**Kick-off: 1:12 schoolroom chair**

Collectors who furnish dollhouses and room boxes have asked us for a miniature wooden chair. It is the armless slat-back side chair of old schoolrooms, at one twelfth of full size. It goes to adults for display and isn't sold as a toy. We expect to make 24 a year.

It has to stand up to close viewing. Seat and back should be shaped to a sitter, as on a full-size chair, and no nail, screw or brace may show.

**Size**
- Height at most 85 mm, width at most 45 mm, depth at most 48 mm.
- Sitting surface 32 to 42 mm above the floor. The chair is used at 1:12 tables 63.5 mm high, and its seat must slide under the table top.
- Mass at most 6 g, because many room boxes hang on a wall.

**Handling**
- Owners press the chair down on its floor. With the pad of the finger wholly on the seat, 10 N anywhere must neither break nor tip it.
- They also hold the seat and push the back. The top of the back must take 2 N, forwards or backwards, at any point along its width.
- It must not rock on a glass shelf: no foot may stand more than 0.1 mm clear.

**Surroundings**
- Heated living rooms, with relative humidity from 35 to 65 % over the year. Joints must stay closed and the seat must not split.

Construction, processes and suppliers are open. Please come back with a layout, the numbers behind it, a way to make and assemble it, and a plain statement of what meets this memo and what still needs testing.

The designer's answer:

**What the memo means in numbers**

A full-size chair of this kind is about 900 mm high, which gives 75 mm here. I put the seat near 37 mm, in the middle of the range and 26 mm below the table top. That leaves a back 38 mm high.

Three cases set the sizes:
- 10 N in the middle of the seat, or on one apron (the rail under the seat's edge).
- 2 N at one end of the back's top, so that one upright takes the whole of it.
- Seasonal movement of the wood.

The chair's own weight, about 0.05 N, is negligible.

**1. Each back post runs from floor to crest in one piece**

The alternative is a short rear leg with a separate upright planted in the seat. A push of 2 N at 38 mm makes 76 N·mm. In a socket as deep as the 2.2 mm seat, the resisting forces are about 1.5 mm apart, so each is some 50 N, close to the seat's rear edge. That could split it.

A continuous post passes the moment to an apron and a stretcher 14 mm apart. It is 2.5 mm wide and 3.6 mm deep where it is upright, growing to about 4.2 mm at the seat. At the apron pockets roughly 4 mm³ of section modulus remains: 2 N × 44 mm / 4 mm³ = 22 N/mm². Oak bears about 90 N/mm² along the grain.

The post leans 12.5° above the seat and its foot is raked back. I tilt the grain 4° backwards, so that it crosses the leaning part at 8.5° instead of 12.5°.

**2. The posts turn to meet a curved back**

The back must be shaped to a sitter, so the crest is curved. With posts square to the chair, the crest would meet each at about 14°, leaving a wedge of 2.5 mm × tan 14° = 0.6 mm. I turn each post 14.5° instead, and the crest's rear face lies flat in a lap in the post.

The aprons and stretchers stay square to the chair, and only their pockets slant in the posts. Every one of these rails can then have plain square ends. The price is thin wood: 0.54 mm beside the floor of a side pocket.

**3. Rails enter their pockets whole**

A butt joint offers an apron 3.8 mm² of end grain. Shoulders would thin a 1 mm rail further. So the whole end, 1 mm thick, goes 1.1 mm into the leg and 1.2 mm into the post. That gives about 7 mm² of glued cheek in the post and 6 mm² in the leg.

- **Aprons**, 3.8 × 1 mm. The rear one spans 29.2 mm: 10 × 29.2 / 4 = 73 N·mm over 2.4 mm³ is 30 N/mm².
- **Stretchers**, 2.1 × 1 mm. The side pair sits 3.6 mm below the front one, leaving 1.45 mm of whole wood in height between their pockets in a leg.
- **Pull on a side apron** from the push on the back: 2 × 56 / 14 = 8 N, or about 1.3 N/mm² on the cheeks in the leg. The side stretcher takes 2 × 42 / 14 = 6 N, or about 2 N/mm² on its smaller cheeks.

The front legs are 3.4 mm square. That holds two apron pockets with 0.6 mm of wood between them.

**4. A solid, carved seat**

The seat is 2.2 mm thick, with two hollows that merge into a dish. A flat seat would be stronger, but the memo asks for shape. Grain runs front to back. A 10 mm strip under the finger, 1.5 mm thick, spans 30.7 mm between aprons: 10 × 30.7 / 4 = 77 N·mm over 3.75 mm³ is 20 N/mm², before the sides help.

The mass limit allows solid wood: about 6.2 cm³ in the whole chair × 0.7 g/cm³ = 4.3 g.

**5. The back closes on its slats**

Five slats, 2.3 × 1 mm, stand in the crest and in a low rail on the seat's tail. They fan out slightly, from 5.4 mm apart below to 6.0 mm above. Crest and slats lean 9° alike, so crest and slats slide down together as one unit. The frame itself slopes back 1.5°. Over 38 mm of back, 10.5° adds 7 mm behind the 36 mm seat, which keeps the depth within its limit.

Each post's shoulder enters a 0.8 mm socket in the crest and locates it. Behind the crest the post is 1.4 mm thick at the lap's root: 2 × 9 / 0.84 mm³ = 21 N/mm².

The low rail has no tenons. It is glued into a 0.6 mm rebate in the seat, and its ends are glued to the posts.

**Making 24 a year**

All twenty pieces are oak, quarter-sawn for the seat. Moulds or special cutters don't pay at this number, and a laser would char edges that show.

- **Aprons, stretchers and slats (13 pieces):** sawn to length from one 1 mm sheet, then tumbled in grit. This asks for square ends and one thickness. The R0.2 edges lead them into their pockets.
- **Front legs:** square strip, mortised from two sides.
- **Back posts:** profile and lap routed from thin board, then mortised from two sides in a 14.5° cradle.
- **Crest:** mortised in the solid block, then routed to its curve.
- **Low rail:** mortised on a 9° wedge while the board is whole, then routed out.
- **Seat:** rebated, notched, carved and cut out from the top in one holding.
- **Pockets:** corners drilled to R0.2 and the rest routed with a 1 mm cutter, with 0.05 mm in all for glue.
- **Bought:** wood glue and clear lacquer. Glue faces stay bare until assembly.

**Putting it together**

1. Dry fit and sand.
2. Glue the rear apron and rear stretcher into one post, then close the other post on them.
3. Add the side aprons and side stretchers.
4. Glue the front legs, front apron and front stretcher as a frame, and press it onto the side rails. Square the chair on a flat plate.
5. Lower the seat between the posts.
6. Glue the low rail into its rebate, mortises up.
7. Glue the slats into the crest, with their feet in a notched comb. Without it, 0.05 mm of play in a 2 mm pocket lets a foot stray 0.7 mm.
8. Slide the back down the laps, guiding the slats' feet into the low rail.
9. Let it cure, level the feet on a plate and spray the lacquer.

**Against the memo**

| Target | Verdict |
|---|---|
| Height ≤ 85 mm | Met: 75.2 mm |
| Width ≤ 45 mm | Met: 39.6 mm, at the crest's top |
| Depth ≤ 48 mm | Met: 43 mm |
| Sitting surface 32 to 42 mm, under a 63.5 mm table | Met: about 36 to 37.2 mm |
| Mass ≤ 6 g | Met by estimate: 4 to 5 g |
| 10 N on the seat, no breakage | To be tested; worked stresses reach 30 N/mm² |
| 10 N on the seat, no tipping | Met: front and side edges overhang the feet by less than 1 mm, and the low rail keeps a finger ahead of the rear feet's back edges, so a whole finger pad presses inside the feet |
| 2 N on the back | To be tested; worked stresses reach 22 N/mm² in the posts |
| Feet within 0.1 mm | To be tested on each chair after levelling |
| 35 to 65 % humidity | Not shown: the seat's gluing must change first (see below), then be tested |
| Shaped seat and back, no visible fasteners | Met |

**Weak spots**

- The seat is glued across its grain over 34 mm. From 35 to 65 % humidity oak's moisture changes by about 5 %, which would move it about 0.3 mm if it were free. Held at both sides as drawn, it may split or open its joints, so this stays open. Before release the seat needs glue only near its centreline, dry sides, and room to move between the posts; a chair built that way must then be cycled between both humidities.
- The hollows leave only about 1.1 mm of wood near the front edge.
- Each front leg gives the seat just 9 mm² of end grain. The aprons and posts do most of the holding.
- The posts start to bend within the seat's thickness, so the gap in front of them opens from 0.025 mm to about 0.13 mm at the top.
- The low rail also fits its rebate upside down. Its mortises show which way is up.

design.py (build123d, millimetres) builds the pieces and their assembly, and ends with product, the parts list, where each made piece names the folder of its shop programs. Its other words: joins: how the copies of a body hold; order: each copy with the way it comes from, and how far; carries: the load of its use; yearly: how many are made in a year; spec: the ratings, loads, sizes and flows of such a product.

FILE: design.py
"""Miniature slat-back schoolhouse chair in oak: twenty pieces, mortised, glued and lacquered."""
from math import asin, atan, cos, degrees, radians, sin, tan

from build123d import *


# Frame
TIP = 1.5  # the feet are cut so that frame and seat slope back
LEG, LEG_H = 3.4, 35
DEPTH = 29.5  # from the fronts of the legs to the fronts of the posts
BACK_R, TOE = 61, 14.5  # the posts stand on an arc, each turned to face its centre
EASE, ARRIS = 0.4, 0.2  # radii of the rounded edges, and of those that are only sanded

# Posts
POST_W, POST_D, FOOT_D, TOP_D = 2.5, 3.6, 2.7, 2.3
POST_GRAIN = 4  # degrees that the grain leans back, to keep it long in the leaning part too
RAKE, POST_LEAN = 1.5, 12.5  # how far a foot stands back, and the lean above the seat
FRONT_KNEES, FRONT_BEND_R = (16.5, 37), 14  # heights between which a face is upright, and the radius of its bends
REAR_KNEES, REAR_BEND_R = (19, 33.5), 80
NECK_L = 30  # from the upper knee to the crest
LAP_D, LAP_L, TOP_R = 1.2, 8, 1  # the crest lies in a lap, and the post ends rounded behind it

# Aprons, stretchers and slats are strips of one sheet; each enters its mortises whole, and its sanded ends lead it in
STRIP_T = 1
APRON_H, STRETCHER_H, SLAT_W = 3.8, 2.1, 2.3
FRONT_IN = 1.2  # middle of the front rails, behind the fronts of the legs
REAR_IN = 2.4  # middle of the rear rails, behind the fronts of the posts
SIDE_OUT = 0.1  # a side rail lies outside the post's middle, which evens the walls of its slanting mortise
FRONT_STRETCHER_Z, SIDE_STRETCHER_Z, REAR_STRETCHER_Z = 22.6, 19, 23
LEG_MORTISE_D, POST_MORTISE_D = 1.1, 1.2  # a rail stands on the floor of its mortise
PLAY = 0.05  # room for glue in every joint
CORNER_R = 0.2

# Seat
SEAT_T, SEAT_FRONT_W, SEAT_REAR_W = 2.2, 35.5, 34
SEAT_NOSE, SEAT_CORNER_R, SEAT_EASE = 1.3, 0.8, 0.5
REBATE_D = 0.6  # the lower back rail is bedded in the seat's tail
SADDLE_STEP = 3.75  # between the heights of a row
SADDLE = [  # y, then heights over the seat's top from the middle outward: two hollows merge into a dish
    (-3, (-0.1, -0.8, -1.2, -0.85, 0.1)),
    (7, (-0.35, -0.6, -0.75, -0.55, 0.1)),
    (17, (-0.65, -0.7, -0.7, -0.5, 0.1)),
    (24, (-0.6, -0.6, -0.5, -0.2, 0.3)),
    (30, (0.1, 0.15, 0.25, 0.5, 0.9)),
]

# Back
LEAN = 9  # of crest and slats alike, so that the slats stand in line with their mortises
CREST_W, CREST_H, CREST_T, CREST_EASE = 38.8, 9.8, 2.4, 0.3  # the width is that of its lower edge
LOW_RAIL_H, LOW_RAIL_T = 2.2, 2.6
SLATS, SLAT_PITCH, SLAT_FAN = 5, 5, 1.1  # degrees from slat to slat: round the crest's arc, and fanning out
SLAT_L = 30.8  # with its ends
CREST_MORTISE_D, LOW_MORTISE_D = 2, 1.5  # a slat stands on the floor of the first, and has end play in the second
SOCKET_D = 0.8  # each post's shoulder is let into the crest, and locates it sideways

# Places in the frame, before it is tipped; side is -1 on the left and 1 on the right
SIDES = (-1, 1)
FRAME = Rot(-TIP, 0, 0)
APRON_Z = LEG_H - APRON_H / 2
LEG_X = BACK_R * sin(radians(TOE))
BACK_Y = DEPTH - BACK_R * cos(radians(TOE))
LEG_AT = {side: Pos(side * LEG_X, 0, 0) for side in SIDES}
POST_AT = {side: Pos(0, BACK_Y, 0) * Rot(0, 0, -side * TOE) * Pos(0, BACK_R, 0) for side in SIDES}

# Each pair of rails runs along the x of its place, square to the frame
FRONT_L = round(2 * (LEG_X + LEG_MORTISE_D) - LEG, 1)
SIDE_L = DEPTH - LEG + LEG_MORTISE_D + POST_MORTISE_D
REAR_L = round(2 * (LEG_X + REAR_IN * tan(radians(TOE)) + POST_MORTISE_D) - POST_W / cos(radians(TOE)), 1)
FRONT_AT, REAR_AT = Pos(0, FRONT_IN, 0), Pos(0, DEPTH + REAR_IN, 0)
SIDE_AT = {side: Pos(side * (LEG_X + SIDE_OUT), DEPTH + POST_MORTISE_D - SIDE_L / 2, 0) * Rot(0, 0, 90) for side in SIDES}

# The crest's arc is the one that lies flat in both laps
SPAN = degrees(atan(tan(radians(TOE)) * cos(radians(LEAN))))
FLARE = degrees(asin(sin(radians(TOE)) * sin(radians(LEAN))))
LAP_LEAN = degrees(asin(cos(radians(SPAN)) * sin(radians(LEAN))))
NECK = Pos(0, 0, FRONT_KNEES[1]) * Rot(-POST_LEAN, 0, 0) * Pos(0, 0, NECK_L)
LAP = NECK * Pos(0, LAP_D, 0) * Rot(POST_LEAN - LAP_LEAN, 0, 0)
LAP_SHOULDER = LAP * Pos(0, 0, SOCKET_D - POST_W / 2 * tan(radians(FLARE)))
LAP_RELIEF = LAP_SHOULDER * Pos(0, -CORNER_R * 2 / 3, CORNER_R * 2 / 3)  # a drilled root lets the crest come home
LAP_ROOT = (POST_AT[1] * LAP).position
CREST_R = LAP_ROOT.X / sin(radians(SPAN)) - CREST_T / 2
CREST_AT = Pos(0, LAP_ROOT.Y, LAP_ROOT.Z) * Rot(-LEAN, 0, 0) * Pos(0, CREST_R - LAP_ROOT.X / tan(radians(SPAN)), 0)

# The lower rail lies where the slats come down
LOW_RAIL_Z = LEG_H + SEAT_T - REBATE_D
LOW_RAIL_Y = CREST_AT.position.Y - (CREST_AT.position.Z - LOW_RAIL_Z - LOW_RAIL_H + LOW_MORTISE_D / 2) * tan(radians(LEAN))
LOW_RAIL_R, LOW_RAIL_AT = LOW_RAIL_Y - BACK_Y, Pos(0, LOW_RAIL_Y, LOW_RAIL_Z)


def on_arc(radius, angle):
    """A place on a curved rail, so many degrees to the right of its middle."""
    return Pos(0, -radius, 0) * Rot(0, 0, -angle) * Pos(0, radius, 0)


# The slats hang from the floors of the crest's mortises
SLAT_NUMBERS = range(-(SLATS // 2), SLATS // 2 + 1)
SLAT_AT = [CREST_AT * on_arc(CREST_R, n * SLAT_PITCH) * Pos(0, 0, CREST_MORTISE_D - SLAT_W / 2 * sin(radians(abs(n) * SLAT_FAN)))
           * Rot(0, n * SLAT_FAN, 0) for n in SLAT_NUMBERS]


def slat_mortise(n, depth):
    """Length, width and depth of a slat's mortise; it is longer by what the slat fans out in it."""
    return round(SLAT_W + PLAY + depth * tan(radians(abs(n) * SLAT_FAN)), 2), STRIP_T + PLAY, depth


# A mortise is given as the plane of its floor, and its length, width and depth
def rail_mortises(rails_at, end, stretcher_z, depth):
    """For an apron and a stretcher whose ends lie at this x of their place."""
    rails = ((APRON_Z, APRON_H), (stretcher_z, STRETCHER_H))
    return [(Plane(rails_at * Plane((end, 0, z), (0, 0, 1), (-end, 0, 0)).location), height + PLAY, STRIP_T + PLAY, depth) for z, height in rails]


def leg_mortises(side):
    """In the inner face, and in the rear face; those of the aprons are open at the top, under the seat."""
    into = LEG_AT[side].inverse()
    return (rail_mortises(into * FRONT_AT, side * FRONT_L / 2, FRONT_STRETCHER_Z, LEG_MORTISE_D),
            rail_mortises(into * SIDE_AT[side], -SIDE_L / 2, SIDE_STRETCHER_Z, LEG_MORTISE_D))


def post_mortises(side):
    """In the inner face, and in the front face; they run in line with the rails."""
    into = POST_AT[side].inverse()
    return (rail_mortises(into * REAR_AT, side * REAR_L / 2, REAR_STRETCHER_Z, POST_MORTISE_D),
            rail_mortises(into * SIDE_AT[side], SIDE_L / 2, SIDE_STRETCHER_Z, POST_MORTISE_D))


def crest_mortises():
    """For the slats, and the two sockets for the posts, which are open at the back."""
    down, drift = Rot(180, 0, 0), SOCKET_D / 2 * tan(radians(FLARE))
    slats = [(Plane(on_arc(CREST_R, n * SLAT_PITCH) * Pos(0, 0, CREST_MORTISE_D) * down), *slat_mortise(n, CREST_MORTISE_D))
             for n in SLAT_NUMBERS]
    sockets = [(Plane(on_arc(CREST_R, side * SPAN) * Pos(side * drift, CREST_T / 2, SOCKET_D) * down),
                POST_W + 2 * PLAY, 2 * LAP_D + PLAY, SOCKET_D) for side in SIDES]
    return slats + sockets


def low_rail_mortises():
    """Each is centred on its slat, and leans with it."""
    mortises = []
    for n, slat in zip(SLAT_NUMBERS, SLAT_AT):
        middle = Plane.XY.offset(LOW_RAIL_H - LOW_MORTISE_D / 2).intersect((LOW_RAIL_AT.inverse() * slat).z_axis)
        place = Pos(middle) * Rot(-LEAN, 0, 0) * Rot(0, 0, -n * SLAT_PITCH) * Pos(0, 0, -LOW_MORTISE_D / 2)
        mortises.append((Plane(place), *slat_mortise(n, LOW_MORTISE_D)))
    return mortises


def hollows(mortises):
    """The wood that the mortises take away."""
    with BuildPart() as room:
        for floor, length, width, depth in mortises:
            with BuildSketch(floor):
                RectangleRounded(length, width, CORNER_R)
            extrude(amount=2 * depth)
    return room.part


def front_leg(side):
    inner, rear = leg_mortises(side)
    with BuildPart() as leg:
        with BuildSketch():
            RectangleRounded(LEG, LEG, EASE, align=(Align.CENTER, Align.MIN))
        extrude(amount=LEG_H)
        split(bisect_by=Plane(FRAME.inverse()))
        add(hollows(inner + rear), mode=Mode.SUBTRACT)
    return leg.part


def make_left_front_leg():
    return front_leg(-1)


def make_right_front_leg():
    return front_leg(1)


def post_outline():
    """The post from the side, as y and z: upright at the aprons and stretchers, tapering to foot and top."""
    foot = [(y, (DEPTH + y * cos(radians(TOE))) * tan(radians(TIP))) for y in (RAKE, RAKE + FOOT_D)]
    top = [(p.Y, p.Z) for p in ((NECK * Pos(0, y, LAP_L)).position for y in (0, TOP_D))]
    front, rear = [(0, z) for z in FRONT_KNEES], [(POST_D, z) for z in REAR_KNEES]
    with BuildSketch() as outline:
        with BuildLine():
            FilletPolyline(foot[1], *rear, top[1], radius=REAR_BEND_R)
            FilletPolyline(foot[0], *front, top[0], radius=FRONT_BEND_R)
            Line(*foot)
            Line(*top)
        make_face()
        fillet(outline.vertices().sort_by(Axis.X)[-1], TOP_R)
    return outline.face()


def back_post(side):
    inner, front = post_mortises(side)
    with BuildPart() as post:
        with BuildSketch(Plane.YZ):
            add(post_outline())
        extrude(amount=POST_W / 2, both=True, dir=(1, 0, 0))
        outward = Axis((0, 0, 0), (side, 0, 0))
        fillet(post.faces().sort_by(outward)[-1].edges(), EASE)
        fillet(post.faces().sort_by(outward)[0].edges(), ARRIS)
        with Locations(LAP_SHOULDER):
            Box(2 * POST_W, CREST_T, CREST_H, align=(Align.CENTER, Align.MAX, Align.MIN), mode=Mode.SUBTRACT)
        with Locations(LAP_RELIEF):
            Cylinder(CORNER_R, 2 * POST_W, rotation=(0, 90, 0), mode=Mode.SUBTRACT)
        add(hollows(inner + front), mode=Mode.SUBTRACT)
    return post.part


def make_left_back_post():
    return back_post(-1)


def make_right_back_post():
    return back_post(1)


def strip(length, width):
    """An apron, stretcher or slat along x."""
    with BuildPart() as bar:
        Box(length, STRIP_T, width)
        fillet(bar.edges(), ARRIS)
    return bar.part


def make_front_apron():
    return strip(FRONT_L, APRON_H)


def make_side_apron():
    return strip(SIDE_L, APRON_H)


def make_rear_apron():
    return strip(REAR_L, APRON_H)


def make_front_stretcher():
    return strip(FRONT_L, STRETCHER_H)


def make_side_stretcher():
    return strip(SIDE_L, STRETCHER_H)


def make_rear_stretcher():
    return strip(REAR_L, STRETCHER_H)


def make_slat():
    return strip(SLAT_L, SLAT_W)


def arc_band(radius, thickness, ends):
    """A curved rail from above, between two end planes."""
    with BuildSketch() as band:
        with Locations((0, -radius)):
            Circle(radius + thickness / 2)
            Circle(radius - thickness / 2, mode=Mode.SUBTRACT)
        split(bisect_by=Plane.XZ.offset(radius / 2), keep=Keep.BOTTOM)
        for end in ends:
            split(bisect_by=end, keep=Keep.BOTTOM)
    return band.face()


def low_rail_outline():
    """Its ends lie against the inner faces of the posts."""
    ends = [Plane(on_arc(LOW_RAIL_R, side * TOE) * Pos(-side * (POST_W + PLAY) / 2, 0, 0) * Rot(0, side * 90, 0)) for side in SIDES]
    return arc_band(LOW_RAIL_R, LOW_RAIL_T, ends)


def make_lower_back_rail():
    with BuildPart() as rail:
        extrude(low_rail_outline(), LOW_RAIL_H, dir=(0, 0, 1))
        fillet(rail.edges().group_by(Axis.Z)[-1].filter_by(GeomType.CIRCLE), ARRIS)
        add(hollows(low_rail_mortises()), mode=Mode.SUBTRACT)
    return rail.part


def crest_outline(z):
    """The crest at a height over its lower edge: its ends flare with the posts."""
    half = CREST_W / 2 + z * tan(radians(FLARE))
    return arc_band(CREST_R, CREST_T, [Plane((side * half, 0, 0), z_dir=(side, 0, 0)) for side in SIDES])


def make_crest_rail():
    with BuildPart() as crest:
        extrude(crest_outline(2 * CREST_H), CREST_H, dir=(0, 0, 1))
        for side in SIDES:
            split(bisect_by=Plane(Pos(side * CREST_W / 2, 0, 0) * Rot(0, side * (90 + FLARE), 0)), keep=Keep.BOTTOM)
        fillet(crest.edges(), CREST_EASE)
        add(hollows(crest_mortises()), mode=Mode.SUBTRACT)
    return crest.part


def seat_notch(side):
    """The inner corner of a notch, which follows the front and the inner face of its post."""
    return POST_AT[side] * Pos(-side * (POST_W + PLAY) / 2, -PLAY / 2, 0)


def seat_blank():
    """The seat from above, before its rear edge is cut."""
    taper = (SEAT_FRONT_W - SEAT_REAR_W) / 2 / (DEPTH + SEAT_NOSE)
    right = [(SEAT_FRONT_W / 2 - taper * (y + SEAT_NOSE), y) for y in (-SEAT_NOSE, DEPTH + 2 * POST_D)]
    with BuildSketch() as blank:
        Polygon(*right, *[(-x, y) for x, y in right[::-1]], align=None)
        fillet(blank.vertices().sort_by(Axis.Y)[:2], SEAT_CORNER_R)
    return blank.face()


def seat_outline(corner_r=CORNER_R):
    """Its tail runs between the posts, and ends flush with the back of the lower rail."""
    with BuildSketch() as outline:
        add(seat_blank())
        with Locations((0, BACK_Y)):
            Circle(LOW_RAIL_R + LOW_RAIL_T / 2, mode=Mode.INTERSECT)
        with Locations(*[seat_notch(side) * Pos(side * POST_D, POST_D, 0) for side in SIDES]):
            RectangleRounded(2 * POST_D, 2 * POST_D, corner_r, mode=Mode.SUBTRACT)
    return outline.face()


def make_seat():
    with BuildPart() as seat:
        extrude(seat_outline(), SEAT_T, dir=(0, 0, 1))
        for y, heights in SADDLE:
            points = [(i * SADDLE_STEP, SEAT_T + heights[abs(i)]) for i in range(1 - len(heights), len(heights))]
            with BuildSketch(Plane.XZ.offset(-y)):
                with BuildLine():
                    Spline(*points)
                    Polyline(points[0], (points[0][0], 2 * SEAT_T), (points[-1][0], 2 * SEAT_T), points[-1])
                make_face()
        loft(mode=Mode.SUBTRACT)
        nose = seat.faces().filter_by(GeomType.PLANE).filter_by(Axis.Y).sort_by(Axis.Y)[0]
        fillet([e for e in nose.edges() if e not in nose.edges().filter_by(Axis.Z)], SEAT_EASE)  # runs on along both sides
        with BuildSketch(Plane.XY.offset(SEAT_T)):
            with Locations((0, BACK_Y)):
                Circle(LOW_RAIL_R + LOW_RAIL_T)
                Circle(LOW_RAIL_R - LOW_RAIL_T / 2, mode=Mode.SUBTRACT)
        extrude(amount=-REBATE_D, mode=Mode.SUBTRACT)
    return seat.part


if __name__ == "__main__":
    side_apron, side_stretcher, slat = make_side_apron(), make_side_stretcher(), make_slat()
    assembly = Compound(children=[
        FRAME * POST_AT[-1] * make_left_back_post(),  # Left back post-1
        FRAME * POST_AT[1] * make_right_back_post(),  # Right back post-1
        FRAME * LEG_AT[-1] * make_left_front_leg(),  # Left front leg-1
        FRAME * LEG_AT[1] * make_right_front_leg(),  # Right front leg-1
        FRAME * FRONT_AT * Pos(0, 0, APRON_Z) * make_front_apron(),  # Front apron-1
        FRAME * REAR_AT * Pos(0, 0, APRON_Z) * make_rear_apron(),  # Rear apron-1
        *[FRAME * SIDE_AT[side] * Pos(0, 0, APRON_Z) * side_apron for side in SIDES],  # Side apron
        FRAME * FRONT_AT * Pos(0, 0, FRONT_STRETCHER_Z) * make_front_stretcher(),  # Front stretcher-1
        FRAME * REAR_AT * Pos(0, 0, REAR_STRETCHER_Z) * make_rear_stretcher(),  # Rear stretcher-1
        *[FRAME * SIDE_AT[side] * Pos(0, 0, SIDE_STRETCHER_Z) * side_stretcher for side in SIDES],  # Side stretcher
        FRAME * LOW_RAIL_AT * make_lower_back_rail(),  # Lower back rail-1
        *[FRAME * at * Pos(0, 0, -SLAT_L / 2) * Rot(0, 90, 0) * slat for at in SLAT_AT],  # Slat
        FRAME * CREST_AT * make_crest_rail(),  # Crest rail-1
        FRAME * Pos(0, 0, LEG_H) * make_seat(),  # Seat-1
    ])


def way(place, x, y, z):
    """A direction of a piece, as it lies in the standing chair."""
    return list((FRAME * place * Pos(x, y, z)).position - (FRAME * place).position)


POSTS, LEGS = ["Left back post-1", "Right back post-1"], ["Left front leg-1", "Right front leg-1"]
FRONT_BARS, REAR_BARS = ["Front apron-1", "Front stretcher-1"], ["Rear apron-1", "Rear stretcher-1"]
SIDE_BARS = [[f"Side apron-{n}", f"Side stretcher-{n}"] for n in (1, 2)]
BACK_RAILS, SLAT_NAMES = ["Lower back rail-1", "Crest rail-1"], [f"Slat-{n + 1}" for n in range(SLATS)]
GLUED = [
    *[(bar, post) for bar in REAR_BARS + BACK_RAILS + ["Seat-1"] for post in POSTS],
    *[(bar, leg) for bar in FRONT_BARS for leg in LEGS],
    *[(bar, upright) for bars, *uprights in zip(SIDE_BARS, POSTS, LEGS) for bar in bars for upright in uprights],
    *[(name, rail) for name in SLAT_NAMES for rail in BACK_RAILS],
    *[("Seat-1", other) for other in ["Front apron-1", "Rear apron-1", "Side apron-1", "Side apron-2", "Lower back rail-1"] + LEGS],
]
PIECES = ["Left back post", "Right back post", "Left front leg", "Right front leg", "Front apron", "Side apron", "Rear apron",
          "Front stretcher", "Side stretcher", "Rear stretcher", "Lower back rail", "Slat", "Crest rail", "Seat"]

product = {
    "name": "Miniature slat-back chair, 1:12",
    "yearly": 24,
    "pieces": {name: {"folder": name.lower().replace(" ", "_"), "material": "oak", "finish": "oak"} for name in PIECES},
    "joins": [[a, b, "glue"] for a, b in GLUED],
    # Each frame is squared while its glue is wet, and the feet are sanded level on a plate at the end
    "order": [
        {"put": POSTS[:1]},
        {"put": REAR_BARS, "from": [1, 0, 0], "travel": 5},
        {"put": POSTS[1:], "from": [1, 0, 0], "travel": 5},
        {"put": SIDE_BARS[0] + SIDE_BARS[1], "from": way(Pos(), 0, -1, 0), "travel": 10},
        {"group": "front frame", "steps": [
            {"put": LEGS[:1]},
            {"put": FRONT_BARS, "from": [1, 0, 0], "travel": 5},
            {"put": LEGS[1:], "from": [1, 0, 0], "travel": 5}]},
        {"put": ["@front frame"], "from": way(Pos(), 0, -1, 0), "travel": 10},
        {"put": ["Seat-1"], "from": way(Pos(), 0, 0, 1), "travel": 45},
        {"put": ["Lower back rail-1"], "from": way(Pos(), 0, 0, 1), "travel": 45},
        # The slats go into the crest one by one; a notched comb holds their feet at the lower rail's spacing until the glue has set
        {"group": "back", "steps": [
            {"put": ["Crest rail-1"]},
            *[{"put": [name], "from": way(at, 0, 0, -1), "travel": 5} for name, at in zip(SLAT_NAMES, SLAT_AT)]]},
        {"put": ["@back"], "from": way(CREST_AT, 0, 0, 1), "travel": 45},
    ],
    "carries": [{"on": ["Seat-1"], "newtons": 10}],  # a fingertip; it is a display model, and no toy
    "spec": {"size": [40, 43, 75], "grams": 5},
}
